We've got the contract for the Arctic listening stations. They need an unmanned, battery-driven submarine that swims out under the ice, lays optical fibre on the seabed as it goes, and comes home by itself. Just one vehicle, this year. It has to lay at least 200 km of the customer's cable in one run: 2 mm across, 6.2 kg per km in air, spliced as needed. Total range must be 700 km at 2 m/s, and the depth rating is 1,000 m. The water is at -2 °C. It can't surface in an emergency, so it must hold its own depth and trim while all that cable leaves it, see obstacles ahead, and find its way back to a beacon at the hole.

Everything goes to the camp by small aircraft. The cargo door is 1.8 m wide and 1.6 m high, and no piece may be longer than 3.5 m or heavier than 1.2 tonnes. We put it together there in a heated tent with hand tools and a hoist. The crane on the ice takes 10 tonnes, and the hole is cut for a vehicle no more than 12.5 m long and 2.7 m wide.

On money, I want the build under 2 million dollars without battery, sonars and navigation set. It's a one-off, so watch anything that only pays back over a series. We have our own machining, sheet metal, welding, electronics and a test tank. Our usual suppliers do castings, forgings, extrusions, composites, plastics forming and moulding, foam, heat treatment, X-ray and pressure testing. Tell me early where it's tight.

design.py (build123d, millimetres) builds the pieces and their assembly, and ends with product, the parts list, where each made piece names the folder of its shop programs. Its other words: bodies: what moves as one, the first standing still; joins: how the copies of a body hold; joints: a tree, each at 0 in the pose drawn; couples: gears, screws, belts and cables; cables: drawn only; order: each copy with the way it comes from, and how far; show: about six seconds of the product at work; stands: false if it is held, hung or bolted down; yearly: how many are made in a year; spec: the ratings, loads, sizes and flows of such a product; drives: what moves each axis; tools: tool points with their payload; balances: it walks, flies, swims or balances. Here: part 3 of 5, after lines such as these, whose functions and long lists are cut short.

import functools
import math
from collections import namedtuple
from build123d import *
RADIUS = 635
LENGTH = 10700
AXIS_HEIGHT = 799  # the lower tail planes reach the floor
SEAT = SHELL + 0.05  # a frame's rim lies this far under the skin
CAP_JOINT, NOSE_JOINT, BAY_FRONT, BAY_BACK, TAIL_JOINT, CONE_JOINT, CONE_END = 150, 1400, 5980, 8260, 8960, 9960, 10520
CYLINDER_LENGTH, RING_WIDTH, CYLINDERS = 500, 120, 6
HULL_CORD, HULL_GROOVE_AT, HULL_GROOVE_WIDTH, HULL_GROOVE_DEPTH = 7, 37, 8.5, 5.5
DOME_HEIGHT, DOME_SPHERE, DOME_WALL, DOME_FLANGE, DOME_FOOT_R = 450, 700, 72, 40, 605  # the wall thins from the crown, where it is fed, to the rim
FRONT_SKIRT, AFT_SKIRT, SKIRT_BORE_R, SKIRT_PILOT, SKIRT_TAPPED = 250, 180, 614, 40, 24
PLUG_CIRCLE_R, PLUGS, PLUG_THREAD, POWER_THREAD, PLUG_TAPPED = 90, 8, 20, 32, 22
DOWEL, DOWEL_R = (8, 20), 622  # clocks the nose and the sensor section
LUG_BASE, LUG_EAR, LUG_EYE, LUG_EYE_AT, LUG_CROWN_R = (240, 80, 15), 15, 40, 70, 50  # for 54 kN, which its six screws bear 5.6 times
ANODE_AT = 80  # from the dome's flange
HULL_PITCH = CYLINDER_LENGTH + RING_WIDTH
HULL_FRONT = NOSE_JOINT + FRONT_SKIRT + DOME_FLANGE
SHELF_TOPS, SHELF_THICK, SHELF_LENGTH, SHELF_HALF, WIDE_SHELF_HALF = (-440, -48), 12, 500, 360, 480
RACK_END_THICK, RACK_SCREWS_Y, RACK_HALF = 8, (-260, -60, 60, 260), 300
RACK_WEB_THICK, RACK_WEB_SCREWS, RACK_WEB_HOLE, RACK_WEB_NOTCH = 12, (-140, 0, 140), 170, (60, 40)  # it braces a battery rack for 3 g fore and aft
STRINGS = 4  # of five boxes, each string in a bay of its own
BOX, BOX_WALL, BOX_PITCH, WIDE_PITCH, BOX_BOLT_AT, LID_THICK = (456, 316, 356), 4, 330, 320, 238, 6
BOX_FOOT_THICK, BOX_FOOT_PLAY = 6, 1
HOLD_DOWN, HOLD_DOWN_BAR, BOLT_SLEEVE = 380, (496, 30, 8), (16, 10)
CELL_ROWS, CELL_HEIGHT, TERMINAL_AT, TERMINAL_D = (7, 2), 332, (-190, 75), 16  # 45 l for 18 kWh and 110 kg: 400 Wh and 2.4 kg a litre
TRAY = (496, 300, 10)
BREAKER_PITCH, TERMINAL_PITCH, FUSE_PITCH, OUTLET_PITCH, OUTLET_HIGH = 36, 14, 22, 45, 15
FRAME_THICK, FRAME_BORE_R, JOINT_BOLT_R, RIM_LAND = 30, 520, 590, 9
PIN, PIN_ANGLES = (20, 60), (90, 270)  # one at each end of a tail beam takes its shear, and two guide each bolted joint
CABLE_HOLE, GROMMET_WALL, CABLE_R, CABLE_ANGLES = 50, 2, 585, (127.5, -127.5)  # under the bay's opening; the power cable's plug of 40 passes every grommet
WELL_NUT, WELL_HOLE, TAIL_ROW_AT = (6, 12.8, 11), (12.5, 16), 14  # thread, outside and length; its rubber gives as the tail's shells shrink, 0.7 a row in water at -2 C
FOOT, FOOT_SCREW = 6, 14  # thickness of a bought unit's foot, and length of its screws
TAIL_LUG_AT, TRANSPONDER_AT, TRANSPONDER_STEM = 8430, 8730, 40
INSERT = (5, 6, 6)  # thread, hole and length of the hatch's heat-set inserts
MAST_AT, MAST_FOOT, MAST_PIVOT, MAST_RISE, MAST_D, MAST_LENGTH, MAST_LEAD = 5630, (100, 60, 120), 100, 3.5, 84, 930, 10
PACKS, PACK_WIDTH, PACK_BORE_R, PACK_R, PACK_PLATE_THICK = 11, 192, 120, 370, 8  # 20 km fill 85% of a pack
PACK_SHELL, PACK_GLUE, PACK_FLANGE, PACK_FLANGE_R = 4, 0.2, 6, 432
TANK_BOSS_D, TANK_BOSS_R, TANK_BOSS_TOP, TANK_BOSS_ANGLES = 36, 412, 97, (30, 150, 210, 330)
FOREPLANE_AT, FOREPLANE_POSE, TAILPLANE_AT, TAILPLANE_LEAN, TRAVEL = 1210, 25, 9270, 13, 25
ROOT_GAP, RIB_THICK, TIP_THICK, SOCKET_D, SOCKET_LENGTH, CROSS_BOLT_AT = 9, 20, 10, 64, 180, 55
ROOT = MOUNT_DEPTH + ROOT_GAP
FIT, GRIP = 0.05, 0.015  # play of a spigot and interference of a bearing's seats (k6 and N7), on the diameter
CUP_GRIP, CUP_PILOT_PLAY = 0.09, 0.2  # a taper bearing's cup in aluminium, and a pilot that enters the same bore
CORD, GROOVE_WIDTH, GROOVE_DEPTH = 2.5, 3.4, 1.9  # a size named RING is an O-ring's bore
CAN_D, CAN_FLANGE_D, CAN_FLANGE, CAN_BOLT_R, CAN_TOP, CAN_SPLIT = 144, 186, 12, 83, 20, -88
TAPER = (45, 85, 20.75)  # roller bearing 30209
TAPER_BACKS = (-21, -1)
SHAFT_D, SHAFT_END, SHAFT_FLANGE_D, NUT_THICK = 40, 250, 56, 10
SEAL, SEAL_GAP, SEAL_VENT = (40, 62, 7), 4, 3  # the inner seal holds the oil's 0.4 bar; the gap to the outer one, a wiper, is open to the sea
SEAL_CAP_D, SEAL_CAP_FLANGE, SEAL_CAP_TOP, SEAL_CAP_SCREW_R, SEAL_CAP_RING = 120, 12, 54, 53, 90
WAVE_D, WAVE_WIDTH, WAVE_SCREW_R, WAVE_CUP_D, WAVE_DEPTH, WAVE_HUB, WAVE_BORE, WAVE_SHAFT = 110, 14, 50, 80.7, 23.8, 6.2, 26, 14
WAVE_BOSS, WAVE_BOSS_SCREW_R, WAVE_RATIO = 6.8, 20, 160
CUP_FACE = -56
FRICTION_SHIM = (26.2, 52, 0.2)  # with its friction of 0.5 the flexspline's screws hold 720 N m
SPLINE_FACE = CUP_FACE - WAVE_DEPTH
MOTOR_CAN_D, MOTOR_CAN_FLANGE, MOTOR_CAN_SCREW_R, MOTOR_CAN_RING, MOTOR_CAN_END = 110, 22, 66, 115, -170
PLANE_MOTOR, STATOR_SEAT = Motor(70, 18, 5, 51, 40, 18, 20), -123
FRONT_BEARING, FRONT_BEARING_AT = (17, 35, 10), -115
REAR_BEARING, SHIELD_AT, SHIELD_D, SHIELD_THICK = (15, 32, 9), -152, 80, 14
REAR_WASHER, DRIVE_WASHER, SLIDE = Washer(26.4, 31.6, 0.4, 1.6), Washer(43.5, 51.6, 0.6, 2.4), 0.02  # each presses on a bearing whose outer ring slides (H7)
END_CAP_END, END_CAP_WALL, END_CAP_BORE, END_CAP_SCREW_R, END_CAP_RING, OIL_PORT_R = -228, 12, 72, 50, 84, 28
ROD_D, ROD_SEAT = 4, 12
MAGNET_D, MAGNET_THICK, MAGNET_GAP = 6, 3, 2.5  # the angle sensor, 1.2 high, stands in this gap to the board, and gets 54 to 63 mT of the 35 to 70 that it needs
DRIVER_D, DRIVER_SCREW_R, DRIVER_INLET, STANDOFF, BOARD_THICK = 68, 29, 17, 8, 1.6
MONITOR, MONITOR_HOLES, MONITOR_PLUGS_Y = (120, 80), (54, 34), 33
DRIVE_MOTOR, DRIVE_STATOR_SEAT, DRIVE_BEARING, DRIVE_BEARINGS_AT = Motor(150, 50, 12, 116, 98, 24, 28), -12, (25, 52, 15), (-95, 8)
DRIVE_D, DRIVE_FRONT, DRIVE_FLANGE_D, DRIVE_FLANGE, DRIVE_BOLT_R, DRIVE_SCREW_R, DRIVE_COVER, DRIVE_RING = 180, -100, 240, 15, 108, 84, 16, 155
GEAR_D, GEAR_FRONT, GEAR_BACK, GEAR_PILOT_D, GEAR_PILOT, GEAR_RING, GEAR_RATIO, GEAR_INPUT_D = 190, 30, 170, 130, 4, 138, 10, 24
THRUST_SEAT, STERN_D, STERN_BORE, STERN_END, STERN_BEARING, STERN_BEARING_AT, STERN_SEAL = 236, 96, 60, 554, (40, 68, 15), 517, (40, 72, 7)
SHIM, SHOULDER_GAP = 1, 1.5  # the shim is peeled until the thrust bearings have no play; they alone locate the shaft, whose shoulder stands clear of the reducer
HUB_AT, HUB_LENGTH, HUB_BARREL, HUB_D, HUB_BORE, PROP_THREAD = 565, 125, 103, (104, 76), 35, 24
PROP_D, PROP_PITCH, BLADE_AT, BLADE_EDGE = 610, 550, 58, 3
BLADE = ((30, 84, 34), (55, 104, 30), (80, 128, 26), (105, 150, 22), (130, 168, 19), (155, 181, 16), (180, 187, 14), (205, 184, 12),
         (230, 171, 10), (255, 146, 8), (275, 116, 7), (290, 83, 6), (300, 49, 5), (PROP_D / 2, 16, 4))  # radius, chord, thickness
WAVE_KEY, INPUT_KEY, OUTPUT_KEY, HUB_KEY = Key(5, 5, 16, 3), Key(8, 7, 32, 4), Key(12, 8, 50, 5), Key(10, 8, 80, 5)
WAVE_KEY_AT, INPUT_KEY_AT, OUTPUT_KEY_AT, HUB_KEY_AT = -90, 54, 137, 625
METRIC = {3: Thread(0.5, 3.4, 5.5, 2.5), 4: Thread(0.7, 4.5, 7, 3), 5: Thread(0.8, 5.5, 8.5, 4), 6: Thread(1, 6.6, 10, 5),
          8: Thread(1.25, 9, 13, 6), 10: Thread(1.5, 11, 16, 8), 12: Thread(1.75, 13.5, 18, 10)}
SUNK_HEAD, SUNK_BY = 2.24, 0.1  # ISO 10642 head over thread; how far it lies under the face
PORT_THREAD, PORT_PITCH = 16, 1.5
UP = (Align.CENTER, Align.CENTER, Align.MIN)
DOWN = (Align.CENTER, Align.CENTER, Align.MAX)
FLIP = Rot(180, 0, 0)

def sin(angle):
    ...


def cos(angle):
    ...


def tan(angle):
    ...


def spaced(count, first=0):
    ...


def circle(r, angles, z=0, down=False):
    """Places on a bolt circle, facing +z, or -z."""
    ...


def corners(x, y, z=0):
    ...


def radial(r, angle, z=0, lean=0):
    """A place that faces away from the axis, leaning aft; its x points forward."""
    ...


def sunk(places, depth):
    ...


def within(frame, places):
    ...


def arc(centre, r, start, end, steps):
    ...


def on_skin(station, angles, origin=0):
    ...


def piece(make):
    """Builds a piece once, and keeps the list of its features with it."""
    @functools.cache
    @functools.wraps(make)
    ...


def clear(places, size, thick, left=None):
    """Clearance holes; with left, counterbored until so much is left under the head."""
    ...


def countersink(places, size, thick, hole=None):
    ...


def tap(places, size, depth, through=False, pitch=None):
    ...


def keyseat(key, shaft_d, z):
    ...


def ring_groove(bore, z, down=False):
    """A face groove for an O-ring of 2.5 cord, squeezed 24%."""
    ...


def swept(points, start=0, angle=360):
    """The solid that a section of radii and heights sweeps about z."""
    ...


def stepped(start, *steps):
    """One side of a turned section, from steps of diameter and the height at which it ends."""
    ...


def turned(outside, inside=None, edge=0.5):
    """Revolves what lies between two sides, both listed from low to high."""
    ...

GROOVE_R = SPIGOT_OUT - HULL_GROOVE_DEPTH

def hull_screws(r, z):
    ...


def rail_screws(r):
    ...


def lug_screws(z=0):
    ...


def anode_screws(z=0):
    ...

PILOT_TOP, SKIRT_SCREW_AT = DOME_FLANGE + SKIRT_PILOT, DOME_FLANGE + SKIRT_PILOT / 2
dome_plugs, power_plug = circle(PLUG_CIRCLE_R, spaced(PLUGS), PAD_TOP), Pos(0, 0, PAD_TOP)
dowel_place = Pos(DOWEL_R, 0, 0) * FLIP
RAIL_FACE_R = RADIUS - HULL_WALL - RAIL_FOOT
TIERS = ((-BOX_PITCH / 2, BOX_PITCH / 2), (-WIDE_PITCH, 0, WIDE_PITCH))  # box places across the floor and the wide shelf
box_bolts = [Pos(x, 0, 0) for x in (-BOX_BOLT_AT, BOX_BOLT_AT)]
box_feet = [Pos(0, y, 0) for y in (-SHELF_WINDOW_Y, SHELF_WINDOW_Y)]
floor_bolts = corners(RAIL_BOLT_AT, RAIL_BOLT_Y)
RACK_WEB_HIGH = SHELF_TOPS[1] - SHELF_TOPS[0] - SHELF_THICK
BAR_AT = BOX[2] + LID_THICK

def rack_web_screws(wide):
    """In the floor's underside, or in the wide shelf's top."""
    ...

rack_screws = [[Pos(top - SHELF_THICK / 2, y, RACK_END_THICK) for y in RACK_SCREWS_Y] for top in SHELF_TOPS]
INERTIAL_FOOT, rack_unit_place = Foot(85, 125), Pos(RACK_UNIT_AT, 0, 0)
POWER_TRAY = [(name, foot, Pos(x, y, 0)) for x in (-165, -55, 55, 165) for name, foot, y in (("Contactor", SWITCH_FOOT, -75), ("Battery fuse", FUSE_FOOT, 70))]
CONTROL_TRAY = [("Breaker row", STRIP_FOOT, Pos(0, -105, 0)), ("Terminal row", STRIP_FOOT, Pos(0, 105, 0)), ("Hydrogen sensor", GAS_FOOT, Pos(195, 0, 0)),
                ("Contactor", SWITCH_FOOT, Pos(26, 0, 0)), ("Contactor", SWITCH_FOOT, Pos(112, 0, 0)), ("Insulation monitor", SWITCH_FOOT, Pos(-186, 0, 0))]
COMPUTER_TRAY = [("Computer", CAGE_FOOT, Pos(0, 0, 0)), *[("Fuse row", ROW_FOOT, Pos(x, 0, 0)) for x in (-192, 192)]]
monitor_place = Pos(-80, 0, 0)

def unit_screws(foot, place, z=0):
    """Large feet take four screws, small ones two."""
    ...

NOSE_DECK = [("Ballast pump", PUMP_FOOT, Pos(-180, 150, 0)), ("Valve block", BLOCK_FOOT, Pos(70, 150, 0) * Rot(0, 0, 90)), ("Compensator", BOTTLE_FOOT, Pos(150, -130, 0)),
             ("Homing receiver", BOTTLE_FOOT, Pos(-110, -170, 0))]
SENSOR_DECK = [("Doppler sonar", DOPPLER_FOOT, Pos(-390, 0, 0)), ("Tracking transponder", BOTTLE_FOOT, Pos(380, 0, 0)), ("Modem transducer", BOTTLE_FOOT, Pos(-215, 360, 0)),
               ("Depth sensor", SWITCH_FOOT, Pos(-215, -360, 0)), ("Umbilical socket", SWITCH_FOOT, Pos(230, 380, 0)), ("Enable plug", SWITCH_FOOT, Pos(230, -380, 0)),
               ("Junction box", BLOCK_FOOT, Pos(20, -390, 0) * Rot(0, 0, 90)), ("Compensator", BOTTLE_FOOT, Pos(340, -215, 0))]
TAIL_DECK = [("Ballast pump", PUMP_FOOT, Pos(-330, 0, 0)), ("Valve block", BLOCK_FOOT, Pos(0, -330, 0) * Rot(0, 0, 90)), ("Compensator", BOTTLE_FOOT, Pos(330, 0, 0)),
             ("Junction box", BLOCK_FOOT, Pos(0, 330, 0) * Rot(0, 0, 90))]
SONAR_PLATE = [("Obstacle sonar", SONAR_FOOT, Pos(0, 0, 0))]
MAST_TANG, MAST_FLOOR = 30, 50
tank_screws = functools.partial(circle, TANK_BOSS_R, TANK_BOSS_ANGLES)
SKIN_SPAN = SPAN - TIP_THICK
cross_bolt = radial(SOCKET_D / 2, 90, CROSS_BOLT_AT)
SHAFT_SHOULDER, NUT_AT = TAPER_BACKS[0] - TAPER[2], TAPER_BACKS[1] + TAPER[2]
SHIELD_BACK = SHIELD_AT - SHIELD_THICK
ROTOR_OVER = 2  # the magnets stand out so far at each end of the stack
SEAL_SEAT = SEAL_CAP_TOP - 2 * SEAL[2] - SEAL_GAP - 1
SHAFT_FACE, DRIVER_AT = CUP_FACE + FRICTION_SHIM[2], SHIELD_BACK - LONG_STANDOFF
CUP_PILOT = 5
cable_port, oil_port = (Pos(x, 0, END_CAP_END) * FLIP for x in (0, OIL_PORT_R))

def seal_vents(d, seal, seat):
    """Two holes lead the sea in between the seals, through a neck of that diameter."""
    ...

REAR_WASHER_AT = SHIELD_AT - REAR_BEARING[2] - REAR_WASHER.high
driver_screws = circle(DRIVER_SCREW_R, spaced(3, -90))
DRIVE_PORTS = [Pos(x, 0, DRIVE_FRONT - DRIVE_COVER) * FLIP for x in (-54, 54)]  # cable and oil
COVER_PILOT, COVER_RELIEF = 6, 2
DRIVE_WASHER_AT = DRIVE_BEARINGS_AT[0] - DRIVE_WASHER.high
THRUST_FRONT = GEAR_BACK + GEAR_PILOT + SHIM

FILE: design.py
@piece
def make_motor_housing():
    with BuildPart() as part:
        turned(stepped(DRIVE_FRONT, (DRIVE_D, 0), (DRIVE_FLANGE_D, DRIVE_FLANGE), (GEAR_D, GEAR_FRONT)),
               stepped(DRIVE_FRONT, (DRIVE_MOTOR.d + FIT, DRIVE_STATOR_SEAT), (DRIVE_MOTOR.d - 3, DRIVE_BEARINGS_AT[1]), (DRIVE_BEARING[1] - GRIP, DRIVE_BEARINGS_AT[1] + DRIVE_BEARING[2]),
                       (DRIVE_BEARING[1] - 7, GEAR_FRONT - GEAR_PILOT), (GEAR_PILOT_D + FIT, GEAR_FRONT)))
        ring_groove(DRIVE_RING, DRIVE_FRONT, True)
        ring_groove(GEAR_RING, GEAR_FRONT)
        clear(circle(DRIVE_BOLT_R, spaced(6), DRIVE_FLANGE), 8, DRIVE_FLANGE)
        tap(circle(DRIVE_SCREW_R, spaced(6, 30), GEAR_FRONT), 8, 17)
        tap(circle(DRIVE_SCREW_R + 1, spaced(6, 30), DRIVE_FRONT, True), 5, 11)
    return part.part


@piece
def make_motor_cover():
    start, floor, boss = DRIVE_FRONT - DRIVE_COVER, DRIVE_WASHER_AT - COVER_RELIEF, DRIVE_BEARINGS_AT[0] + DRIVE_BEARING[2]
    with BuildPart() as part:
        turned(stepped(start, (DRIVE_D - 0.5, DRIVE_FRONT), (DRIVE_MOTOR.d, DRIVE_FRONT + COVER_PILOT), (72, boss)),
               [(0, start), (0, floor), *stepped(floor, (DRIVE_BEARING[1] - 9, DRIVE_WASHER_AT), (DRIVE_BEARING[1] + SLIDE, boss))])
        clear(circle(DRIVE_SCREW_R + 1, spaced(6, 30), start, True), 5, DRIVE_COVER)
        tap(DRIVE_PORTS[:1], POWER_THREAD, DRIVE_COVER + COVER_PILOT, True, PORT_PITCH)
        tap(DRIVE_PORTS[1:], 10, DRIVE_COVER + COVER_PILOT, True, 1)
    return part.part


@piece
def make_motor_shaft():
    rotor_top, rotor_end = DRIVE_STATOR_SEAT + ROTOR_OVER, DRIVE_STATOR_SEAT - DRIVE_MOTOR.stack - ROTOR_OVER
    with BuildPart() as part:
        turned(stepped(DRIVE_BEARINGS_AT[0], (DRIVE_BEARING[0] + GRIP / 2, DRIVE_BEARINGS_AT[0] + DRIVE_BEARING[2]), (31, rotor_end), (DRIVE_MOTOR.bore - 0.04, rotor_top),
                       (104, rotor_top + 4), (31, DRIVE_BEARINGS_AT[1]), (DRIVE_BEARING[0] + GRIP / 2, GEAR_FRONT), (GEAR_INPUT_D - 0.02, INPUT_KEY_AT + 22)), edge=0.4)
        keyseat(INPUT_KEY, GEAR_INPUT_D, INPUT_KEY_AT)
    return part.part


STERN_SEAL_SEAT = STERN_END - 2 * STERN_SEAL[2] - SEAL_GAP - 1


@piece
def make_stern_tube():
    with BuildPart() as part:
        turned(stepped(GEAR_BACK, (GEAR_D, GEAR_BACK + DRIVE_FLANGE), (116, THRUST_SEAT + 24), (STERN_D, STERN_END)),
               stepped(GEAR_BACK, (TAPER[1] - CUP_GRIP, THRUST_SEAT), (STERN_BORE, STERN_BEARING_AT), (STERN_BEARING[1] - GRIP, STERN_SEAL_SEAT), (STERN_SEAL[1], STERN_END)))
        ring_groove(GEAR_RING, GEAR_BACK, True)
        clear(circle(DRIVE_SCREW_R, spaced(6, 30), GEAR_BACK, True), 8, DRIVE_FLANGE)
        seal_vents(STERN_D, STERN_SEAL, STERN_SEAL_SEAT)
    return part.part


PROP_SHAFT_START, PROP_SHAFT_END = OUTPUT_KEY_AT - 32, LENGTH - CONE_JOINT
PROP_THREAD_AT = HUB_AT + HUB_LENGTH - 2


@piece
def make_propeller_shaft():
    with BuildPart() as part:
        turned(stepped(PROP_SHAFT_START, (SHAFT_D - 0.02, GEAR_BACK + SHOULDER_GAP), (TAPER[0] + GRIP, THRUST_FRONT + TAPER[2]), (54, THRUST_SEAT - TAPER[2]), (TAPER[0] + GRIP, THRUST_SEAT + 2),
                       (44, STERN_BEARING_AT), (SHAFT_D + GRIP / 2, HUB_AT), (HUB_BORE - FIT, PROP_THREAD_AT), (PROP_THREAD, PROP_SHAFT_END)), edge=0.8)
        keyseat(OUTPUT_KEY, SHAFT_D, OUTPUT_KEY_AT)
        keyseat(HUB_KEY, HUB_BORE, HUB_KEY_AT)
    return part.part


HUB_SIDE = [(HUB_D[0] / 2, 0), (HUB_D[0] / 2, HUB_BARREL), (HUB_D[1] / 2, HUB_LENGTH)]


def blade(faces="both", floor=0):
    """One blade along +x; for the die, its back or its face alone, carried down to a floor."""
    sections = []
    for r, chord, thick in BLADE:
        angle = math.degrees(math.atan(PROP_PITCH / (2 * math.pi * max(r, 70))))
        half = chord / 2 * cos(angle)
        ends = [Vector(r, side * half, BLADE_AT - side * half * tan(angle)) for side in (-1, 1)]
        edge, bulge = Vector(0, 0, BLADE_EDGE / 2 / cos(angle)), Vector(0, 0, (thick - BLADE_EDGE) / cos(angle))
        back, face = (Edge.make_bezier(ends[0] + way * edge, Vector(r, 0, BLADE_AT) + way * (edge + share * bulge), ends[1] + way * edge) for way, share in ((-1, 1.6), (1, 0.4)))
        upper = back if faces == "back" else face
        lower = back if faces == "both" else Edge.make_line((r, -half, floor), (r, half, floor))
        sections.append(Wire([upper, Edge.make_line(upper @ 1, lower @ 1), lower, Edge.make_line(lower @ 0, upper @ 0)]))
    return Solid.make_loft(sections, ruled=True)


@piece
def make_propeller():
    with BuildPart() as part:
        turned(HUB_SIDE, stepped(0, (HUB_BORE, HUB_LENGTH)), 0)
        with PolarLocations(0, 2):
            add(blade())
        Box(HUB_BORE / 2 + HUB_KEY.high - HUB_KEY.sunk + 0.3, HUB_KEY.wide, 3 * HUB_LENGTH, align=(Align.MIN, Align.CENTER, Align.CENTER), mode=Mode.SUBTRACT)
    return part.part


# ================================================================ Bought: fasteners, bearings, seals

def sleeve(bore, d, low, high):
    return swept([(bore / 2, low), (d / 2, low), (d / 2, high), (bore / 2, high)])


def hexagon(across, low, high, mode=Mode.ADD):
    corner = across / 2 / cos(30)
    add(Solid.extrude(Face(Wire.make_polygon([(corner * cos(a), corner * sin(a), low) for a in spaced(6)])), (0, 0, high - low)), mode=mode)


def stem(size, length):
    return [(0, -length), (size / 2 - 0.6, -length), (size / 2, 0.6 - length)]


@functools.cache
def make_cap_screw(size, length):
    head = METRIC[size].head / 2
    with BuildPart() as part:
        add(swept(stem(size, length) + [(size / 2, 0), (head, 0), (head, 0.9 * size), (0.9 * head, size), (0, size)]))
        hexagon(METRIC[size].key, 0.45 * size, size, Mode.SUBTRACT)
    return part.part


@functools.cache
def make_sunk_screw(size, length):
    head = SUNK_HEAD * size / 2
    with BuildPart() as part:
        add(swept(stem(size, length) + [(size / 2, size / 2 - head), (head, 0), (0, 0)]))
        hexagon(size * 2 / 3, -0.4 * size, 0, Mode.SUBTRACT)
    return part.part


@functools.cache
def make_button_screw(size, length):
    with BuildPart() as part:
        add(swept(stem(size, length) + [(size / 2, 0), (0.95 * size, 0), (0.95 * size, 0.08 * size), (0.75 * size, 0.36 * size), (0.38 * size, 0.55 * size), (0, 0.55 * size)]))
        hexagon(0.6 * size, 0.2 * size, size, Mode.SUBTRACT)
    return part.part


@functools.cache
def make_nut(size, across, high, collar=0):
    with BuildPart() as part:
        hexagon(across, 0, high)
        if collar:
            add(swept([(0, high), (0.47 * across, high), (0.4 * across, high + collar), (0, high + collar)]))
        Hole(size / 2)
    return part.part


@functools.cache
def make_ring(bore, d, high):
    with BuildPart() as part:
        Cylinder(d / 2, high, align=UP)
        if bore:
            Hole(bore / 2)
    return part.part


@functools.cache
def make_insert():
    with BuildPart() as part:
        add(sleeve(*INSERT[:2], -INSERT[2], 0))
    return part.part


@functools.cache
def make_well_nut():
    with BuildPart() as part:
        add(sleeve(*WELL_NUT[:2], -WELL_NUT[2], 0))
    return part.part


@functools.cache
def make_pin():
    with BuildPart() as part:
        Cylinder(PIN[0] / 2, PIN[1], align=UP)
        chamfer(part.edges().filter_by(GeomType.CIRCLE), 2)
    return part.part


@functools.cache
def make_wave_washer(washer):
    """Three waves, at their working height."""
    wave = (washer.high - washer.thick) / 2
    rims = [Edge.make_spline([(d / 2 * cos(a), d / 2 * sin(a), wave + wave * cos(3 * a)) for a in spaced(36)], periodic=True) for d in (washer.bore, washer.d)]
    with BuildPart() as part:
        extrude(Face.make_surface_from_curves(*rims), washer.thick, dir=(0, 0, 1))
    return part.part


@functools.cache
def make_friction_shim():
    with BuildPart() as part:
        add(sleeve(*FRICTION_SHIM[:2], 0, FRICTION_SHIM[2]))
        with PolarLocations(WAVE_BOSS_SCREW_R, 8):
            Hole(METRIC[5].clear / 2)
    return part.part


def make_grommet():
    return make_ring(CABLE_HOLE - 2 * GROMMET_WALL, CABLE_HOLE - 0.1, FRAME_THICK)


@functools.cache
def make_shaft_nut():
    with BuildPart() as part:
        add(swept([(TAPER[0] / 2, 0), (28, 0), (32.5, 3), (32.5, NUT_THICK), (TAPER[0] / 2, NUT_THICK)]))
        with PolarLocations(32.5, 4):
            Box(5, 6, 3 * NUT_THICK, mode=Mode.SUBTRACT)
    return part.part


@functools.cache
def make_key(key):
    with BuildPart() as part:
        with BuildSketch():
            SlotOverall(key.long, key.wide)
        extrude(amount=key.high)
    return part.part


@functools.cache
def make_standoff(length):
    with BuildPart() as part:
        hexagon(5.5, 0, length)
        Cylinder(1.5, 6, align=DOWN)
        with Locations((0, 0, length)):
            Cylinder(1.5, 6, align=DOWN, mode=Mode.SUBTRACT)
    return part.part


def race(bearing):
    return bearing[0] + 0.32 * (bearing[1] - bearing[0])


def ball_row(bearing, play=0):
    return Pos(0, 0, bearing[2] / 2) * Torus((bearing[0] + bearing[1]) / 4, 0.14 * (bearing[1] - bearing[0]) + play, mode=Mode.PRIVATE)


@functools.cache
def make_inner_ring(bearing):
    with BuildPart() as part:
        add(sleeve(bearing[0], race(bearing), 0, bearing[2]))
        add(ball_row(bearing, 0.1), mode=Mode.SUBTRACT)
    return part.part


@functools.cache
def make_outer_ring(bearing):
    """With its balls, which are drawn as one ring."""
    with BuildPart() as part:
        add(sleeve(race(bearing) + 0.5, bearing[1], 0, bearing[2]))
        add(ball_row(bearing))
    return part.part


CUP_WIDTH, CONE_WIDTH, CONE_APEX, RACE_ANGLE, ROLLER_LEAN, ROLLER_AT, ROLLERS = 16, 19, -129.4, 14.9, 13.05, 143.8, 19


@functools.cache
def make_taper_cup():
    with BuildPart() as part:
        way = [((z - CONE_APEX) * tan(RACE_ANGLE) + 0.04, z) for z in (CUP_WIDTH, 0)]
        add(swept([(TAPER[1] / 2 - 1.5, 0), (TAPER[1] / 2, 1.5), (TAPER[1] / 2, CUP_WIDTH), *way]))
    return part.part


@functools.cache
def make_taper_cone():
    bore, back, front, taper = TAPER[0] / 2, TAPER[2], TAPER[2] - CONE_WIDTH, RACE_ANGLE - ROLLER_LEAN
    low, high = (((z - CONE_APEX) * tan(ROLLER_LEAN - taper) + 0.3, z) for z in (4, 18))
    with BuildPart() as part:
        add(swept([(bore, front), (low[0] + 1, front), (low[0] + 1, low[1]), low, high, (high[0] + 3, high[1]), (high[0] + 3, back), (bore + 1.5, back), (bore, back - 1.5)]))
        with Locations(*[p * Rot(0, ROLLER_LEAN, 0) * Pos(0, 0, ROLLER_AT) for p in circle(0, spaced(ROLLERS), CONE_APEX)]):
            Cone((ROLLER_AT - 6) * tan(taper), (ROLLER_AT + 6) * tan(taper), 12)
    return part.part


@functools.cache
def make_lip_seal(seal):
    """Its open side faces +z."""
    r, room, wide = seal[0] / 2, (seal[1] - seal[0]) / 2, seal[2]
    case = [(0.93, 0), (1, 0.1), (1, 0.9), (0.93, 1), (0.76, 1), (0.72, 0.28)]
    lip = [(0.3, 0.28), (0.38, 0.7), (0.3, 0.95), (0.23, 0.95), (0, 0.72), (0.2, 0.28), (0.22, 0)]
    with BuildPart() as part:
        add(swept([(r + a * room, b * wide) for a, b in case] + [(r + a * wide, b * wide) for a, b in lip]))
    return part.part


@functools.cache
def make_o_ring(bore):
    with BuildPart() as part:
        Torus((bore + CORD) / 2, CORD / 2)
    return part.part


@functools.cache
def make_hull_o_ring():
    with BuildPart() as part:
        add(swept(arc((GROOVE_R + HULL_CORD / 2, 0), HULL_CORD / 2 / cos(22.5), 22.5, 337.5, 7)))
    return part.part


Fitting = namedtuple("Fitting", "d pitch stem across high body_d body bore")
CONNECTOR, OIL_BARB = Fitting(PLUG_THREAD, PORT_PITCH, 12, 27, 8, 24, 32, 0), Fitting(10, 1, 8, 14, 5, 7, 20, 4)
POWER_CONNECTOR, BLANK_PLUG = Fitting(POWER_THREAD, PORT_PITCH, 18, 41, 10, 40, 50, 0), Fitting(POWER_THREAD, PORT_PITCH, 18, 41, 10, 34, 2, 0)
PORT_PLUG, CARTRIDGE = Fitting(PLUG_THREAD, PORT_PITCH, 12, 27, 8, 22, 2, 0), Fitting(PLUG_THREAD, PORT_PITCH, 25, 27, 10, 26, 45, 0)
PIPE_FITTING, AIR_VALVE = Fitting(PORT_THREAD, PORT_PITCH, 12, 22, 7, 21, 28, 9), Fitting(PORT_THREAD, PORT_PITCH, 12, 22, 7, 12, 22, 0)
FILL_VALVE, LEVEL_SENSOR = Fitting(PORT_THREAD, PORT_PITCH, 11, 24, 10, 32, 48, 0), Fitting(PORT_THREAD, PORT_PITCH, 12, 22, 7, 20, 28, 0)


@functools.cache
def make_fitting(fitting):
    with BuildPart() as part:
        Cylinder(fitting.d / 2, fitting.stem, align=DOWN)
        hexagon(fitting.across, 0, fitting.high)
        with Locations((0, 0, fitting.high)):
            Cylinder(fitting.body_d / 2, fitting.body, align=UP)
        if fitting.bore:
            Hole(fitting.bore / 2)
    return part.part


@functools.cache
def make_drain_plug():
    with BuildPart() as part:
        Cylinder(8, 11, align=DOWN)
        Cylinder(12.45, 30, align=UP)
        hexagon(10, 20, 30, Mode.SUBTRACT)
    return part.part


ANODE, ANODE_UNDER_HEAD = (120, 80, 35), 12


@functools.cache
def make_anode():
    with BuildPart() as part:
        Box(*ANODE, align=UP)
        chamfer(part.edges().group_by(Axis.Z)[-1].filter_by(Axis.Y), 18)
        clear(anode_screws(ANODE[2]), 12, ANODE[2], ANODE_UNDER_HEAD)
    return part.part

# ================================================================ Bought: motors and reducers

@functools.cache
def make_stator_stack(motor):
    with BuildPart() as part:
        add(sleeve(motor.gap_d, motor.d, 0, motor.stack))
        with PolarLocations(motor.gap_d / 2, motor.slots):
            Box(2.4, 1.2, 3 * motor.stack, mode=Mode.SUBTRACT)
    return part.part


@functools.cache
def make_windings(motor):
    with BuildPart() as part:
        add([sleeve(motor.gap_d + 2.6, motor.d - 4, z, z + motor.over) for z in (-motor.over, motor.stack)])
        with Locations((0, 0, -motor.over), (0, 0, motor.stack + motor.over)):
            with PolarLocations((motor.d + motor.gap_d) / 4, motor.slots):
                Box(motor.d - motor.gap_d, 1, 1.5 * motor.over, mode=Mode.SUBTRACT)
    return part.part


@functools.cache
def make_magnet_rotor(motor):
    d = motor.gap_d - 1.2
    with BuildPart() as part:
        add(sleeve(motor.bore, d, -ROTOR_OVER, motor.stack + ROTOR_OVER))
        with PolarLocations(d / 2, motor.poles):
            Box((d - motor.bore) / 2, 0.5, 3 * motor.stack, mode=Mode.SUBTRACT)
    return part.part


def keyway(key, bore, low, high):
    with Locations((0, 0, low)):
        Box(key.wide, bore / 2 + key.high - key.sunk + 0.3, high - low, align=(Align.CENTER, Align.MIN, Align.MIN), mode=Mode.SUBTRACT)


@functools.cache
def make_circular_spline():
    with BuildPart() as part:
        add(sleeve(WAVE_CUP_D + 0.7, WAVE_D, 0, WAVE_WIDTH))
        with PolarLocations(WAVE_SCREW_R, 12):
            Hole(METRIC[5].clear / 2)
    return part.part


@functools.cache
def make_flexspline():
    r, boss, low = WAVE_CUP_D / 2, 26, -WAVE_DEPTH
    with BuildPart() as part:
        add(swept([(WAVE_BORE / 2, low), (boss, low), (boss, low + 0.5), (r - 4, low + 0.5), (r - 0.5, low + 4), (r - 0.5, -1), (r, 0), (r, WAVE_WIDTH), (r - 1.5, WAVE_WIDTH),
                   (r - 1.5, low + 4.5), (r - 4.5, low + 1.5), (boss, low + 1.5), (boss, low + WAVE_BOSS), (WAVE_BORE / 2, low + WAVE_BOSS)]))
        with PolarLocations(WAVE_BOSS_SCREW_R, 8):
            Hole(METRIC[5].clear / 2)
    return part.part


@functools.cache
def make_wave_generator():
    face, top = WAVE_WIDTH - 0.3, WAVE_WIDTH + WAVE_HUB
    with BuildPart() as part:
        add(swept(stepped(0, (77.2, face), (31.4, top)) + [(WAVE_SHAFT / 2, top), (WAVE_SHAFT / 2, 0)]))
        add(sleeve(62, 71, WAVE_WIDTH / 2, top), mode=Mode.SUBTRACT)  # between the races of its thin bearing
        add(Box(WAVE_KEY.wide, WAVE_SHAFT / 2 + 2.3, 3 * top, align=(Align.CENTER, Align.MAX, Align.CENTER), mode=Mode.PRIVATE), mode=Mode.SUBTRACT)
    return part.part


GEAR_SPLIT, SUN_D, CARRIER_D = OUTPUT_KEY_AT - 42, 44, 76


@functools.cache
def make_gear_case():
    front, back = GEAR_FRONT - GEAR_PILOT, GEAR_BACK + GEAR_PILOT
    with BuildPart() as part:
        bore = stepped(front, (GEAR_INPUT_D + 10, GEAR_FRONT + 1.9), (SUN_D + 0.1, GEAR_SPLIT), (CARRIER_D + 0.1, GEAR_BACK + 0.1), (SHAFT_D + 16, back))  # it keeps its sun and its carrier in
        add(swept(stepped(front, (GEAR_PILOT_D, GEAR_FRONT), (GEAR_D, GEAR_BACK), (TAPER[1] - CUP_PILOT_PLAY, back)) + bore[::-1]))
        with Locations(*circle(DRIVE_SCREW_R, spaced(6, 30))):
            Hole(METRIC[8].clear / 2, 2 * GEAR_BACK)
    return part.part


@functools.cache
def make_gear_input():
    with BuildPart() as part:
        add(sleeve(GEAR_INPUT_D, SUN_D, GEAR_FRONT + 2, GEAR_SPLIT))
        keyway(INPUT_KEY, GEAR_INPUT_D, GEAR_FRONT, GEAR_SPLIT)
    return part.part


@functools.cache
def make_gear_output():
    with BuildPart() as part:
        add(sleeve(SHAFT_D, CARRIER_D, GEAR_SPLIT + 0.1, GEAR_BACK))
        keyway(OUTPUT_KEY, SHAFT_D, GEAR_SPLIT, GEAR_BACK)
    return part.part


# ================================================================ Bought: cells, electronics, sensors

TERMINAL_TOP = BOX[2] + LID_THICK + 3


@functools.cache
def make_cell_block():
    long, wide = (size - 2 * BOX_WALL - 1.5 for size in BOX[:2])
    rows = [(k - (CELL_ROWS[0] - 1) / 2) * long / CELL_ROWS[0] for k in range(CELL_ROWS[0])]
    with BuildPart() as part:
        Box(long, wide, CELL_HEIGHT, align=UP)
        with Locations(*[(x + long / CELL_ROWS[0] / 2, 0, CELL_HEIGHT) for x in rows[:-1]]):
            Box(2, wide, 20, mode=Mode.SUBTRACT)
        with Locations((0, 0, CELL_HEIGHT)):
            Box(long, 2, 20, mode=Mode.SUBTRACT)
        with Locations(*[(x, y, CELL_HEIGHT) for x in rows for y in (-120, 120)]):  # the cells' vents, just under the lid
            Box(22, 22, BOX[2] - BOX_WALL - CELL_HEIGHT - 1, align=UP)
        with Locations(*[(x + 32, y, CELL_HEIGHT) for x in rows[:-1] for y in (-40, 40)]):  # links
            Box(44, 18, 6, align=UP)
        with Locations((rows[-1], 0, CELL_HEIGHT)):  # the fuse joins the two rows
            Box(30, 90, 16, align=UP)
        with Locations(*[(TERMINAL_AT[0], side * TERMINAL_AT[1], CELL_HEIGHT) for side in (-1, 1)]):  # shrouded sockets
            Cylinder(TERMINAL_D / 2, TERMINAL_TOP - BOX_WALL - CELL_HEIGHT, align=UP)
    return part.part


PACK_FRONT = TANK_BOSS_TOP - PACK_WIDTH  # from its tank's middle


@functools.cache
def make_cable_pack():
    with BuildPart() as part:
        add(sleeve(2 * PACK_BORE_R, 2 * PACK_R - PACK_GLUE, PACK_FRONT, TANK_BOSS_TOP))
    return part.part


@functools.cache
def make_pack_shell():
    """The winding is glued into it, and it stays when that has been laid."""
    back = TANK_BOSS_TOP + PACK_FLANGE
    with BuildPart() as part:
        add(swept(stepped(PACK_FRONT, (2 * (PACK_R + PACK_SHELL), TANK_BOSS_TOP), (2 * PACK_FLANGE_R, back)) + [(PACK_R, back), (PACK_R, PACK_FRONT)]))
        countersink(tank_screws(back), 8, PACK_FLANGE)
    return part.part


# A unit on a foot: what it is sold as, its finish, grams and height, its body as blocks (length, width, top, x, y) and cans (diameter, top, x, y),
# and its ports (what is screwed in, its size, its place).
Unit = namedtuple("Unit", "bought finish grams high blocks cans ports", defaults=[()])
VALVE_BLOCK, JUNCTION_BOX, PORT_SPARE = (96, 190, 56), (98, 190, 90), 3
UNITS = {
    "Contactor": Unit("sealed contactor 200 A 450 V, coil 24 V 2 W", "black plastic", 450, 76, [], [(60, 62, 0, 0), (9, 76, -14, 0), (9, 76, 14, 0)]),
    "Battery fuse": Unit("fuse 63 A 250 V DC in its holder", "white plastic", 300, 55, [(36, 84, 30, 0, 0), (26, 54, 55, 0, 0)], []),
    "Breaker row": Unit("row of 8 two-pole circuit breakers 2 to 63 A, 250 V DC, on a rail", "light grey plastic", 1600, 80,
                        [(35, 62, 70, BREAKER_PITCH * (k - 3.5), 0) for k in range(8)] + [(14, 10, 80, BREAKER_PITCH * (k - 3.5), 8) for k in range(8)], []),
    "Terminal row": Unit("row of 20 terminal blocks 76 A on a rail", "blue plastic", 900, 48, [(13, 50, 48, TERMINAL_PITCH * (k - 9.5), 0) for k in range(20)], []),
    "Fuse row": Unit("row of 8 fuse terminals 2 to 20 A, 80 V DC, with feed, return and bus terminals, on a rail", "light grey plastic", 600, 60,
                     [(44, FUSE_PITCH - 1, 60, 0, FUSE_PITCH * (k - 3.5)) for k in range(8)], []),
    "Hydrogen sensor": Unit("thermal-conductivity hydrogen sensor 24 V 1 W, 4 to 20 mA", "light grey plastic", 250, 55, [(44, 60, 40, 0, 0)], [(24, 55, 0, 0)]),
    "Insulation monitor": Unit("insulation monitor for unearthed systems to 250 V DC, 2 W, with relay output", "light grey plastic", 300, 70, [(44, 66, 70, 0, 0)], []),
    "Hydrogen getter": Unit("hydrogen getter cartridge, 12 kg of DEB with palladium, needs no oxygen, binds 2800 l at 20 l an hour", "stainless steel", 16000, 240, [(150, 560, 240, 0, 0)], []),
    "Computer": Unit("card cage with computer, input and output cards and two fans, 24 V 100 W", "aluminium", 9000, 170,
                     [(236, 244, 20, 0, 0), (236, 8, 170, 0, -118), (236, 8, 170, 0, 118), (8, 244, 170, 114, 0)] + [(216, 12, 160, 4, 22 * k - 99) for k in range(10)], []),
    "Inertial unit": Unit("ring-laser inertial navigation unit 24 V 60 W", "dark grey paint", 19000, 215, [(150, 226, 200, 0, 0)], [(34, 215, 0, -60), (34, 215, 0, 60)]),
    "Ballast pump": Unit("seawater piston pump 105 V 2.2 kW, 10 l a minute at 120 bar, with relief valve and thermal protector", "stainless steel", 14000, 200, [(126, 126, 70, 0, 0)], [(118, 200, 0, 0)]),
    "Valve block": Unit("reversing block of 4 solenoid valves 24 V 12 W, normally closed, 120 bar, with a strainer in its sea port and a relief valve from tank to sea", "stainless steel", 6000, 120,
                        [(*VALVE_BLOCK, 0, 0)], [(42, 120, 0, y) for y in (-69, -23, 23, 69)],
                        [(name, CARTRIDGE, Pos(0, y, (FOOT + VALVE_BLOCK[2]) / 2) * radial(VALVE_BLOCK[0] / 2, 0)) for name, y in (("Counterbalance valve", -45), ("Pressure switch", 45))]),
    "Compensator": Unit("spring-loaded oil compensator 1.5 l, 0.4 bar, with manifold", "dark grey plastic", 3200, 190, [], [(136, 30, 0, 0), (122, 170, 0, 0), (60, 190, 0, 0)]),
    "Homing receiver": Unit("acoustic homing receiver 24 V 15 W, 1000 m", "black plastic", 5000, 230, [], [(130, 170, 0, 0), (90, 230, 0, 0)]),
    "Obstacle sonar": Unit("obstacle sonar, 20 beams, 200 and 230 kHz, 24 V 40 W", "black plastic", 9000, 100,
                           [(158, 256, 80, 0, 0)] + [(36, 46, 100, 38 * i - 57, 48 * j - 96) for i in range(4) for j in range(5)], []),
    "Doppler sonar": Unit("Doppler velocity sonar 300 kHz, 24 V 25 W, on its bracket", "black plastic", 15000, 215, [(130, 120, 60, 0, 0)], []),
    "Tracking transponder": Unit("acoustic tracking transponder 24 V 5 W", "dark grey paint", 4500, 240, [], [(126, 190, 0, 0), (70, 240, 0, 0)]),
    "Modem transducer": Unit("acoustic modem transducer 15 to 20 kHz, 200 W", "black rubber", 6000, 180, [], [(110, 60, 0, 0), (136, 180, 0, 0)]),
    "Depth sensor": Unit("quartz depth sensor 140 bar, 24 V 0.5 W", "stainless steel", 1200, 150, [], [(56, 130, 0, 0), (24, 150, 0, 0)]),
    "Umbilical socket": Unit("wet-mate umbilical socket, 12 pins, 600 V 60 A, on a bracket, with its blanking plug", "brass", 900, 130, [(44, 60, 60, 0, 0)], [(40, 130, 0, 0)]),
    "Enable plug": Unit("power-enable shorting plug 24 V 2 A in its socket, on a bracket", "red plastic", 400, 100, [(44, 60, 50, 0, 0)], [(30, 100, 0, 0)]),
    "Junction box": Unit("pressure-compensated oil-filled junction box for 1000 m, 60 V 40 A, 8 outlets with solid-state fuses of 6 A", "dark grey plastic", 4200, 120,
                         [(*JUNCTION_BOX, 0, 0)], [(24, 120, x, y) for x in (-24, 24) for y in (-66, -22, 22, 66)], [("Oil barb", OIL_BARB, Pos(0, 0, JUNCTION_BOX[2]))]),
}
DOPPLER_HEAD, DOPPLER_REACH = 200, 215
FEET = {name: foot for name, foot, place in POWER_TRAY + CONTROL_TRAY + COMPUTER_TRAY + NOSE_DECK + SENSOR_DECK + TAIL_DECK + SONAR_PLATE} | {"Inertial unit": INERTIAL_FOOT, "Hydrogen getter": INERTIAL_FOOT}


@functools.cache
def make_unit(name):
    foot = FEET[name]
    with BuildPart() as part:
        Box(2 * foot.x + 24, 2 * foot.y + 24, FOOT, align=UP)
        with Locations(*unit_screws(foot, Pos())):
            Hole(METRIC[8].clear / 2)
        for long, wide, top, x, y in UNITS[name].blocks:
            with Locations((x, y, 0)):
                Box(long, wide, top, align=UP)
        for d, top, x, y in UNITS[name].cans:
            with Locations((x, y, 0)):
                Cylinder(d / 2, top, align=UP)
        for fitted, size, place in UNITS[name].ports:
            with Locations(place):
                Cylinder(size.d / 2, size.stem + PORT_SPARE, align=DOWN, mode=Mode.SUBTRACT)
        if name == "Doppler sonar":
            with Locations(Pos(-DOPPLER_REACH, 0, UNITS[name].high - DOPPLER_HEAD / 2) * Rot(0, 90, 0)):
                Cylinder(DOPPLER_HEAD / 2, DOPPLER_REACH + 65, align=UP)
    return part.part


# A case that stands on a shelf as a battery box does: what it is sold as, grams and height.
Case = namedtuple("Case", "bought grams high")
CASES = {
    "Plane converter": Case("DC converter 105 V to 48 V, 2.5 kW", 12000, 150),
    "Hotel converter": Case("DC converter 105 V to 24 V, 1.5 kW, with standby battery and an output fuse of 63 A", 14000, 150),
    "Motor controller": Case("brushless motor controller 105 V, 60 A from its supply, 150 A peak in the phases, Hall inputs", 15000, 150),
    "Pump controller": Case("twin pump controller 105 V, 25 A a pump, with 19 current-limited outputs 24 V 2 A", 11000, 140),
    "Sonar processor": Case("sonar and homing processor 24 V 120 W", 13000, 160),
    "Telemetry case": Case("acoustic, radio and fibre telemetry set 24 V 240 W", 16000, 160),
}
CASE_BODY = (400, 260)


@functools.cache
def make_case(name):
    with BuildPart() as part:
        Box(*TRAY, align=UP)
        with Locations(*box_bolts):
            Hole(METRIC[8].clear / 2)
        Box(*CASE_BODY, CASES[name].high, align=UP)
        with Locations((0, 0, CASES[name].high)):
            with GridLocations(1, 140, 1, 2):
                with GridLocations(1, 20, 1, 5):  # cooling fins
                    Box(CASE_BODY[0], 12, 50, mode=Mode.SUBTRACT)
            with GridLocations(OUTLET_PITCH, 1, 8, 1):
                Cylinder(13, OUTLET_HIGH, align=UP)
    return part.part


@functools.cache
def make_mast():
    """Folded down; x = 0 on its pivot."""
    with BuildPart() as part:
        with BuildSketch(Plane.XZ):
            SlotCenterPoint((-25, 0), (0, 0), 50)
            Circle(METRIC[12].clear / 2, mode=Mode.SUBTRACT)
        extrude(amount=MAST_TANG / 2, both=True)
        tube = [(0, 55), (MAST_D / 2 - 14, 55), (MAST_D / 2, 85), (MAST_D / 2, MAST_LENGTH - 20), (MAST_D / 2 - 16, MAST_LENGTH), (0, MAST_LENGTH)]
        add(swept(tube).moved(Rot(0, -90, 0)))
    return part.part


BEACON_D, BEACON_HIGH, BEACON_COLLAR, BEACON_STEM = 130, 75, (144, 20), 22


@functools.cache
def make_beacon():
    base = BEACON_COLLAR[1]
    with BuildPart() as part:
        add(swept([(0, base), (BEACON_D / 2, base), (BEACON_D / 2, BEACON_HIGH - 14), (BEACON_D / 2 - 14, BEACON_HIGH), (0, BEACON_HIGH)]))
    return part.part


@functools.cache
def make_beacon_stem():
    with BuildPart() as part:
        Cylinder(BEACON_COLLAR[0] / 2, BEACON_COLLAR[1], align=UP)
        Cylinder(TRANSPONDER_STEM / 2, BEACON_STEM, align=DOWN)
    return part.part


# ================================================================ Putting it together

HULL = Location(Plane(origin=(0, 0, AXIS_HEIGHT), x_dir=(0, 0, 1), z_dir=(-1, 0, 0)))
ABOVE, BELOW, PORT, STARBOARD, AFT, AHEAD = (1, 0, 0), (-1, 0, 0), (0, 1, 0), (0, -1, 0), (0, 0, 1), (0, 0, -1)
OUTER, INNER = AFT, AHEAD  # along a place's own z
PLACES, BODIES, JOINS, SCREWS, GROUPS = {}, {"hull": []}, [], {}, []


def point(place):
    return [round(v, 3) for v in (HULL * place).position]


def heading(place, way=OUTER):
    return [round(v, 6) + 0 for v in (HULL * place * Pos(way)).position - (HULL * place).position]


def join(how, piece, *others):
    JOINS.extend([piece, other, how] for other in others)


class Bench:
    """Steps of assembly, with places and ways given in one frame."""

    def __init__(self, title, frame=Pos(), body="hull"):
        self.title, self.frame, self.body, self.steps = title, frame, body, []

    def copy(self, name, place, body=None):
        PLACES.setdefault(name, []).append(HULL * self.frame * place)
        copy = f"{name}-{len(PLACES[name])}"
        BODIES.setdefault(body or self.body, []).append(copy)
        return copy

    def entry(self, copies, frame, way, travel, then=None):
        """A step; then is a second move on the way out."""
        if not self.steps:
            return {"put": copies}
        if then:
            return {"put": copies, "path": [heading(frame, Vector(way) * travel), heading(frame, then)]}
        return {"put": copies, "from": heading(frame, way), "travel": travel}

    def step(self, copies, way, travel, place=Pos(), then=None):
        self.steps.append(self.entry(list(copies), self.frame * place, way, travel, then))
        return copies

    def put(self, name, place=Pos(), way=OUTER, travel=100, body=None):
        return self.step([self.copy(name, place, body)], way, travel)[0]

    def each(self, name, places, travel, way=OUTER, body=None):
        """Every copy comes in along its own z; those that come the same way share a step."""
        ways = {}
        for place in places:
            ways.setdefault(tuple(heading(place, way)), []).append(place)
        return [copy for alike in ways.values() for copy in self.step([self.copy(name, p, body) for p in alike], way, travel, alike[0])]

    def grommets(self, frame, places):
        for copy in self.each("Grommet", places, FRAME_THICK + 2):
            join("glue", frame, copy)

    def well_nuts(self, frame, *rows):
        for copy in self.each("Well nut", sunk([p for row in rows for p in on_skin(*row)], SEAT + SUNK_BY), WELL_NUT[2] + 2):
            join("press", frame, copy)

    def pins(self, places, *holders):
        """Driven in from the places until they lie flush; holders gives, for each, what it is tight in."""
        for copy, tight in zip(self.each("Shear pin", sunk(places, PIN[1]), PIN[1] + 2), zip(*holders)):
            join("press", copy, *tight)

    def screw(self, size, length, places, kind="Screw", body=None, back=2, then=None):
        name = f"{kind} M{size}x{length}"
        SCREWS[name] = kind, size, length
        if then:
            return [self.step([self.copy(name, p, body)], OUTER, length + back, p, then)[0] for p in places]
        return self.each(name, places, length + back, body=body)

    def flush(self, size, length, places):
        return self.screw(size, length, sunk(places, SUNK_BY), "Sunk screw")

    def bearing(self, name, place, way, travel, turning, still=None):
        """Both rings in one step; gives the outer, then the inner."""
        return self.step([self.copy(f"{name} outer ring", place, still), self.copy(f"{name} inner ring", place, turning)], way, travel)

    def o_ring(self, bore, z, down=False):
        return self.put(f"O-ring {bore}", Pos(0, 0, z + (GROOVE_DEPTH - CORD / 2) * (1 if down else -1)), INNER if down else OUTER, 320)

    def units(self, table, thick):
        for name, foot, place in table:
            self.put(name, Pos(0, 0, thick) * place, OUTER, 260)
            self.screw(8, FOOT_SCREW, unit_screws(foot, place, thick + FOOT))
            for fitted, size, port in UNITS[name].ports:
                self.each(fitted, [Pos(0, 0, thick) * place * port], size.stem + PORT_SPARE)
            SOCKETS.setdefault(name, []).append(self.frame * Pos(0, 0, thick) * place * Pos(0, 0, UNITS[name].high))

    def aside(self, title, place=Pos(), body=None):
        return Bench(title, self.frame * place, body or self.body)

    def fit(self, bench, way=OUTER, travel=100, then=None):
        """Brings in what was built aside; the way is given in that bench's frame."""
        GROUPS.append(f"{bench.title} {1 + sum(g.startswith(bench.title) for g in GROUPS)}")
        self.steps += [{"group": GROUPS[-1], "steps": bench.steps}, self.entry([f"@{GROUPS[-1]}"], bench.frame, way, travel, then)]


SOCKETS = {}  # where each unit's cable leaves it
JOINTS, COUPLES, DRIVES, ACTUATORS = [], [], [], {}


def at(station, forward=False):
    return Pos(0, 0, station) * (FLIP if forward else Pos())


def frameless_motor(bench, name, motor, seat, body):
    """Bonds the stator against its shoulder; gives it, and the rotor's place."""
    place = Pos(0, 0, seat - motor.stack)
    return bench.step([bench.copy(f"{name} stator", place), bench.copy(f"{name} windings", place)], INNER, 150)[0], place


def lip_seals(bench, name, seat, width, travel):
    """The inner one faces the oil, the outer one the sea."""
    return [bench.put(name, place, OUTER, travel) for place in (at(seat + width, True), at(seat + width + SEAL_GAP))]


def key_place(key, shaft_d, z):
    return radial(shaft_d / 2 - key.sunk, 90, z)


def geared(name, seat, rotor, ratio, between, by, span=None, **rating):
    axis = {"type": "hinge", "on": "hull", "at": point(seat), "axis": heading(seat)}
    JOINTS.extend([{"name": name, "moves": name, **axis, **({"range": span} if span else {})}, {"name": rotor, "moves": rotor, **axis}])
    COUPLES.append({"follows": rotor, "drive": name, "ratio": ratio, "between": between, "unit": True})
    DRIVES.append({"joint": name, "by": by, **rating})


def actuator(section, name, seat, pose=0):
    """Builds an actuator on the bench and bolts it into its mount."""
    rotor, turn = f"{name} rotor", Rot(0, 0, pose)
    can = Bench("actuator", seat)
    housing = can.put("Bearing housing")
    races = [can.bearing("Taper bearing", at(TAPER_BACKS[0], True), INNER, 100, name), can.bearing("Taper bearing", at(TAPER_BACKS[1]), OUTER, 50, name)]
    shaft = can.put("Plane shaft", turn, INNER, 350, name)
    for outer, inner in races:
        join("press", housing, outer)
        join("press", shaft, inner)
    can.put("Shaft nut", at(NUT_AT), OUTER, 240, name)
    can.o_ring(SEAL_CAP_RING, CAN_TOP)
    cap = can.aside("seal cap")
    join("press", cap.put("Seal cap"), *lip_seals(cap, "Shaft seal", SEAL_SEAT, SEAL[2], 30))
    can.fit(cap, OUTER, 240)
    can.screw(5, 20, circle(SEAL_CAP_SCREW_R, spaced(4), CAN_TOP + SEAL_CAP_FLANGE))
    rod = can.put("Sensor rod", at(CUP_FACE - CUP_PILOT + ROD_SEAT, True), INNER, 60, name)
    join("glue", shaft, rod)
    can.put("Friction shim", turn * at(CUP_FACE), INNER, 160, name)
    cup = can.put("Flexspline", turn * at(SPLINE_FACE, True), INNER, 160, name)
    can.screw(5, 16, within(turn, circle(WAVE_BOSS_SCREW_R, spaced(8), CUP_FACE - WAVE_BOSS, True)), "Steel screw", name)
    can.put("Circular spline", at(SPLINE_FACE, True), INNER, 130)
    can.screw(5, 25, circle(WAVE_SCREW_R, spaced(6), SPLINE_FACE - WAVE_WIDTH, True), "Steel screw")
    can.o_ring(MOTOR_CAN_RING, CAN_SPLIT, True)

    motor = can.aside("plane motor")
    case = motor.put("Motor can")
    front = motor.bearing("Front bearing", at(FRONT_BEARING_AT), INNER, 80, rotor)
    stator, place = frameless_motor(motor, "Plane motor", PLANE_MOTOR, STATOR_SEAT, rotor)
    spindle = motor.aside("plane rotor", body=rotor)
    rotor_shaft, magnets = spindle.put("Rotor shaft"), spindle.put("Plane motor rotor", place, INNER, 60)
    motor.fit(spindle, INNER, 100)
    key, = motor.each("Wave key", [key_place(WAVE_KEY, WAVE_SHAFT, WAVE_KEY_AT)], 12, body=rotor)
    wave = motor.put("Wave generator", at(SPLINE_FACE, True), OUTER, 40, rotor)
    rear = motor.bearing("Rear bearing", at(SHIELD_AT - REAR_BEARING[2]), INNER, 30, rotor)
    shield = motor.aside("end shield")
    plate = shield.put("End shield")
    shield.put("Rear wave washer", at(REAR_WASHER_AT), OUTER, 20)
    shield.each("Long standoff", within(at(SHIELD_BACK, True), driver_screws), 10)
    motor.fit(shield, INNER, 30)
    join("glue", case, stator, plate)  # the shield carries the angle sensor and must not turn
    join("glue", rotor_shaft, magnets, wave)
    join("press", case, front[0])
    join("press", rotor_shaft, front[1], rear[1], key)
    can.fit(motor, INNER, 130)
    can.screw(5, 30, circle(MOTOR_CAN_SCREW_R, spaced(4, 45), CAN_SPLIT - MOTOR_CAN_FLANGE, True))
    board = at(DRIVER_AT, True)
    join("glue", rod, can.put("Sensor magnet", board * Pos(0, 0, -MAGNET_GAP - MAGNET_THICK), INNER, 20, name))
    can.put("Driver board", board, INNER, 20)
    can.screw(3, 6, within(board, sunk(driver_screws, -BOARD_THICK)))
    can.o_ring(END_CAP_RING, MOTOR_CAN_END, True)
    lid = can.aside("end cap")  # the connector's lead is plugged to the board as the cap goes on
    lid.put("End cap")
    lid.each("Wet connector", [cable_port], 15)
    lid.each("Oil barb", [oil_port], 12)
    can.fit(lid, INNER, 50)
    can.screw(5, 70, circle(END_CAP_SCREW_R, spaced(4, 45), END_CAP_END, True))

    section.fit(can, OUTER, 330)
    section.screw(8, 30, within(seat, circle(CAN_BOLT_R, spaced(6), CAN_FLANGE)))
    geared(name, seat, rotor, -WAVE_RATIO, [wave, cup], [stator, magnets], [-TRAVEL - pose, TRAVEL - pose], rated=130, peak=345, speed=15)
    ACTUATORS[name] = seat, pose


def plane(vehicle, name):
    seat, pose = ACTUATORS[name]
    foil = Bench("plane", seat * Pos(0, 0, ROOT) * Rot(0, 0, pose), name)
    socket = foil.put("Plane socket")
    ribs = [foil.put("Plane rib", at(z), way, 60) for z, way in ((0, INNER), (SOCKET_LENGTH - RIB_THICK, OUTER))]
    skins = [foil.put("Holed plane skin", Pos(), PORT, 80)]
    core = foil.put("Plane core", at(SOCKET_LENGTH), STARBOARD, 80)
    ribs.append(foil.put("Plane rib", at(SKIN_SPAN - RIB_THICK), STARBOARD, 80))
    skins.append(foil.put("Plane skin", at(SKIN_SPAN, True), STARBOARD, 80))
    join("glue", socket, *ribs[:2])
    join("glue", foil.put("Tip plate", at(SKIN_SPAN), OUTER, 20), ribs[2])
    for skin_copy in skins:
        join("glue", skin_copy, *ribs, core)
    vehicle.fit(foil, OUTER, 200)
    vehicle.screw(10, 60, within(foil.frame, sunk([cross_bolt], 4)), body=name)


def lifting_lug(bench, base, place):
    lug = bench.aside("lifting lug", place)
    join("weld", lug.put(base), lug.put("Lug ear", Pos(0, LUG_EAR / 2, LUG_BASE[2]) * Rot(90, 0, 0), OUTER, 20))
    bench.fit(lug, OUTER, 30)
    bench.flush(12, 35, within(place, lug_screws(LUG_BASE[2])))


def anode(bench, place):
    bench.each("Anode", [place], 20)
    bench.screw(12, 30, within(place, anode_screws(ANODE_UNDER_HEAD)))


# ---- Pressure hull

CYLINDERS_AT = [HULL_FRONT + CYLINDER_LENGTH / 2 + k * HULL_PITCH for k in range(CYLINDERS)]
B = "Battery"
# What stands on the floor and on the wide shelf of each bay, from starboard to port.
LOADS = [((B, B), (B, B, B))] * STRINGS + [(("Plane converter", "Hotel converter"), ("Pump controller", "Control tray", "Power tray")),
                                           (("Telemetry case",), ("Sonar processor", "Computer tray", "Motor controller"))]
RACK_UNITS = {0: ("Hydrogen getter", 0), CYLINDERS - 1: ("Inertial unit", 1)}  # on the rack ends that face the domes
TRAYS = {"Power tray": POWER_TRAY, "Control tray": CONTROL_TRAY, "Computer tray": COMPUTER_TRAY}


def shelf_place(bay, tier, k):
    return radial(SHELF_TOPS[tier], 0, CYLINDERS_AT[bay]) * Pos(0, TIERS[tier][k], 0)


def load_shelf(rack, bay, tier):
    for k, name in enumerate(LOADS[bay][tier]):
        place = shelf_place(bay, tier, k)
        if name == B:
            box = rack.aside("battery", place)
            floor, middle = box.put("Box floor"), (BOX[2] + BOX_WALL) / 2
            sides = box.each("Box side", [Rot(0, 0, a) * Pos(0, BOX_WALL - BOX[1] / 2, middle) * Rot(90, 0, 0) for a in (0, 180)], 10)
            ends = box.each("Box end", [radial(BOX[0] / 2 - BOX_WALL, a, middle) for a in (0, 180)], 10)
            join("glue", floor, *sides, *ends, *box.each("Box foot", sunk(box_feet, BOX_FOOT_THICK), 10, INNER))
            for end in ends:
                join("glue", end, *sides)
            join("rests", box.put("Cell block", at(BOX_WALL), OUTER, 370), floor)
            box.put("Battery lid", at(BOX[2]), OUTER, 20)
            rack.fit(box, OUTER, 600)
            rack.each("Bolt sleeve", within(place, box_bolts), BAR_AT + 2)
            rack.each("Hold-down bar", [place * at(BAR_AT)], 20)
            rack.each("Hold-down bolt", within(place, sunk(box_bolts, -BAR_AT - HOLD_DOWN_BAR[2])), HOLD_DOWN + 2)
        elif name in TRAYS:
            tray_bench = rack.aside("tray", place)
            tray_bench.put(name)
            tray_bench.units(TRAYS[name], TRAY[2])
            if name == "Control tray":
                tray_bench.each("Standoff", within(monitor_place, corners(*MONITOR_HOLES, TRAY[2])), 10)
                tray_bench.put("Monitor board", monitor_place * at(TRAY[2] + STANDOFF), OUTER, 80)
                tray_bench.screw(3, 6, within(monitor_place, corners(*MONITOR_HOLES, TRAY[2] + STANDOFF + BOARD_THICK)))
            rack.fit(tray_bench, OUTER, 600)
        else:
            rack.each(name, [place], 600)
            SOCKETS[name] = [place * Pos(0, 0, CASES[name].high + OUTLET_HIGH)]
        if name != B:
            rack.screw(8, 20, within(place, sunk(box_bolts, -TRAY[2])))


def hull_bay(bay):
    middle = CYLINDERS_AT[bay]
    section = Bench("hull bay")
    section.put("Hull cylinder", at(middle))
    for side in (Pos(), FLIP):
        section.put("Rail", at(middle) * side, AFT, 460)
    section.screw(10, 35, within(at(middle), rail_screws(RAIL_FACE_R)))
    rack = Bench("rack")
    ends = [at(middle - SHELF_LENGTH / 2, True), at(middle + SHELF_LENGTH / 2)]
    braced = B in LOADS[bay][0]
    for tier, top in enumerate(SHELF_TOPS):
        board = rack.aside("shelf", radial(top - SHELF_THICK, 0, middle))
        board.put("Wide shelf" if tier else "Shelf")
        if braced and not tier:
            board.put("Rack web", Pos(0, RACK_WEB_THICK / 2, SHELF_THICK + RACK_WEB_HIGH / 2) * Rot(90, 0, 0), OUTER, 20)
            board.flush(6, 25, rack_web_screws(False))
        rack.fit(board, OUTER, 620)
        if not tier:
            rack.each("Rack end", ends, 20)
        elif braced:
            rack.flush(6, 25, within(board.frame, rack_web_screws(True)))
        rack.screw(6, 20, [end * p for end in ends for p in rack_screws[tier]])
        load_shelf(rack, bay, tier)
    if bay in RACK_UNITS:
        name, side = RACK_UNITS[bay]
        face = rack.aside("", ends[side])
        face.steps = rack.steps
        face.units([(name, INERTIAL_FOOT, rack_unit_place)], RACK_END_THICK)
    section.fit(rack, AFT, 780)
    section.screw(8, 25, within(radial(SHELF_TOPS[0], 0, middle), floor_bolts))
    return section


def hull_o_ring(bench, shoulder, way):
    bench.put("Hull O-ring", shoulder * Pos(0, 0, -HULL_GROOVE_AT - HULL_GROOVE_WIDTH / 2), way, 40)


FIBRE_PORT, PURGE_PORT = 5, 0  # through the second, behind a window of the sensor section, the hull is drawn down to prove its seals, and flushed with nitrogen
DOME_FITTINGS = {(True, FIBRE_PORT): "Port plug", (False, FIBRE_PORT): "Fibre connector", (False, PURGE_PORT): "Vacuum port"}


def hull_end(station, forward):
    end = Bench("hull end", at(station, forward))
    name, length = ("Front skirt", FRONT_SKIRT) if forward else ("Aft skirt", AFT_SKIRT)
    skirt_place = at(DOME_FLANGE + length, True)
    end.put("Dome")
    skirt_copy = end.put(name, skirt_place, OUTER, 420)
    end.flush(12, 40, hull_screws(RADIUS, SKIRT_SCREW_AT))
    join("press", skirt_copy, *end.each("Dowel", [skirt_place * dowel_place * at(-DOWEL[1] / 2)], 15))
    end.each("Blank plug" if forward else "Power connector", [power_plug], 20)
    for k, place in enumerate(dome_plugs):
        end.each(DOME_FITTINGS.get((forward, k), "Wet connector"), [place], 15)
    anode(end, skirt_place * radial(RADIUS, 180, length - ANODE_AT))
    hull_o_ring(end, Pos(), INNER)
    return end
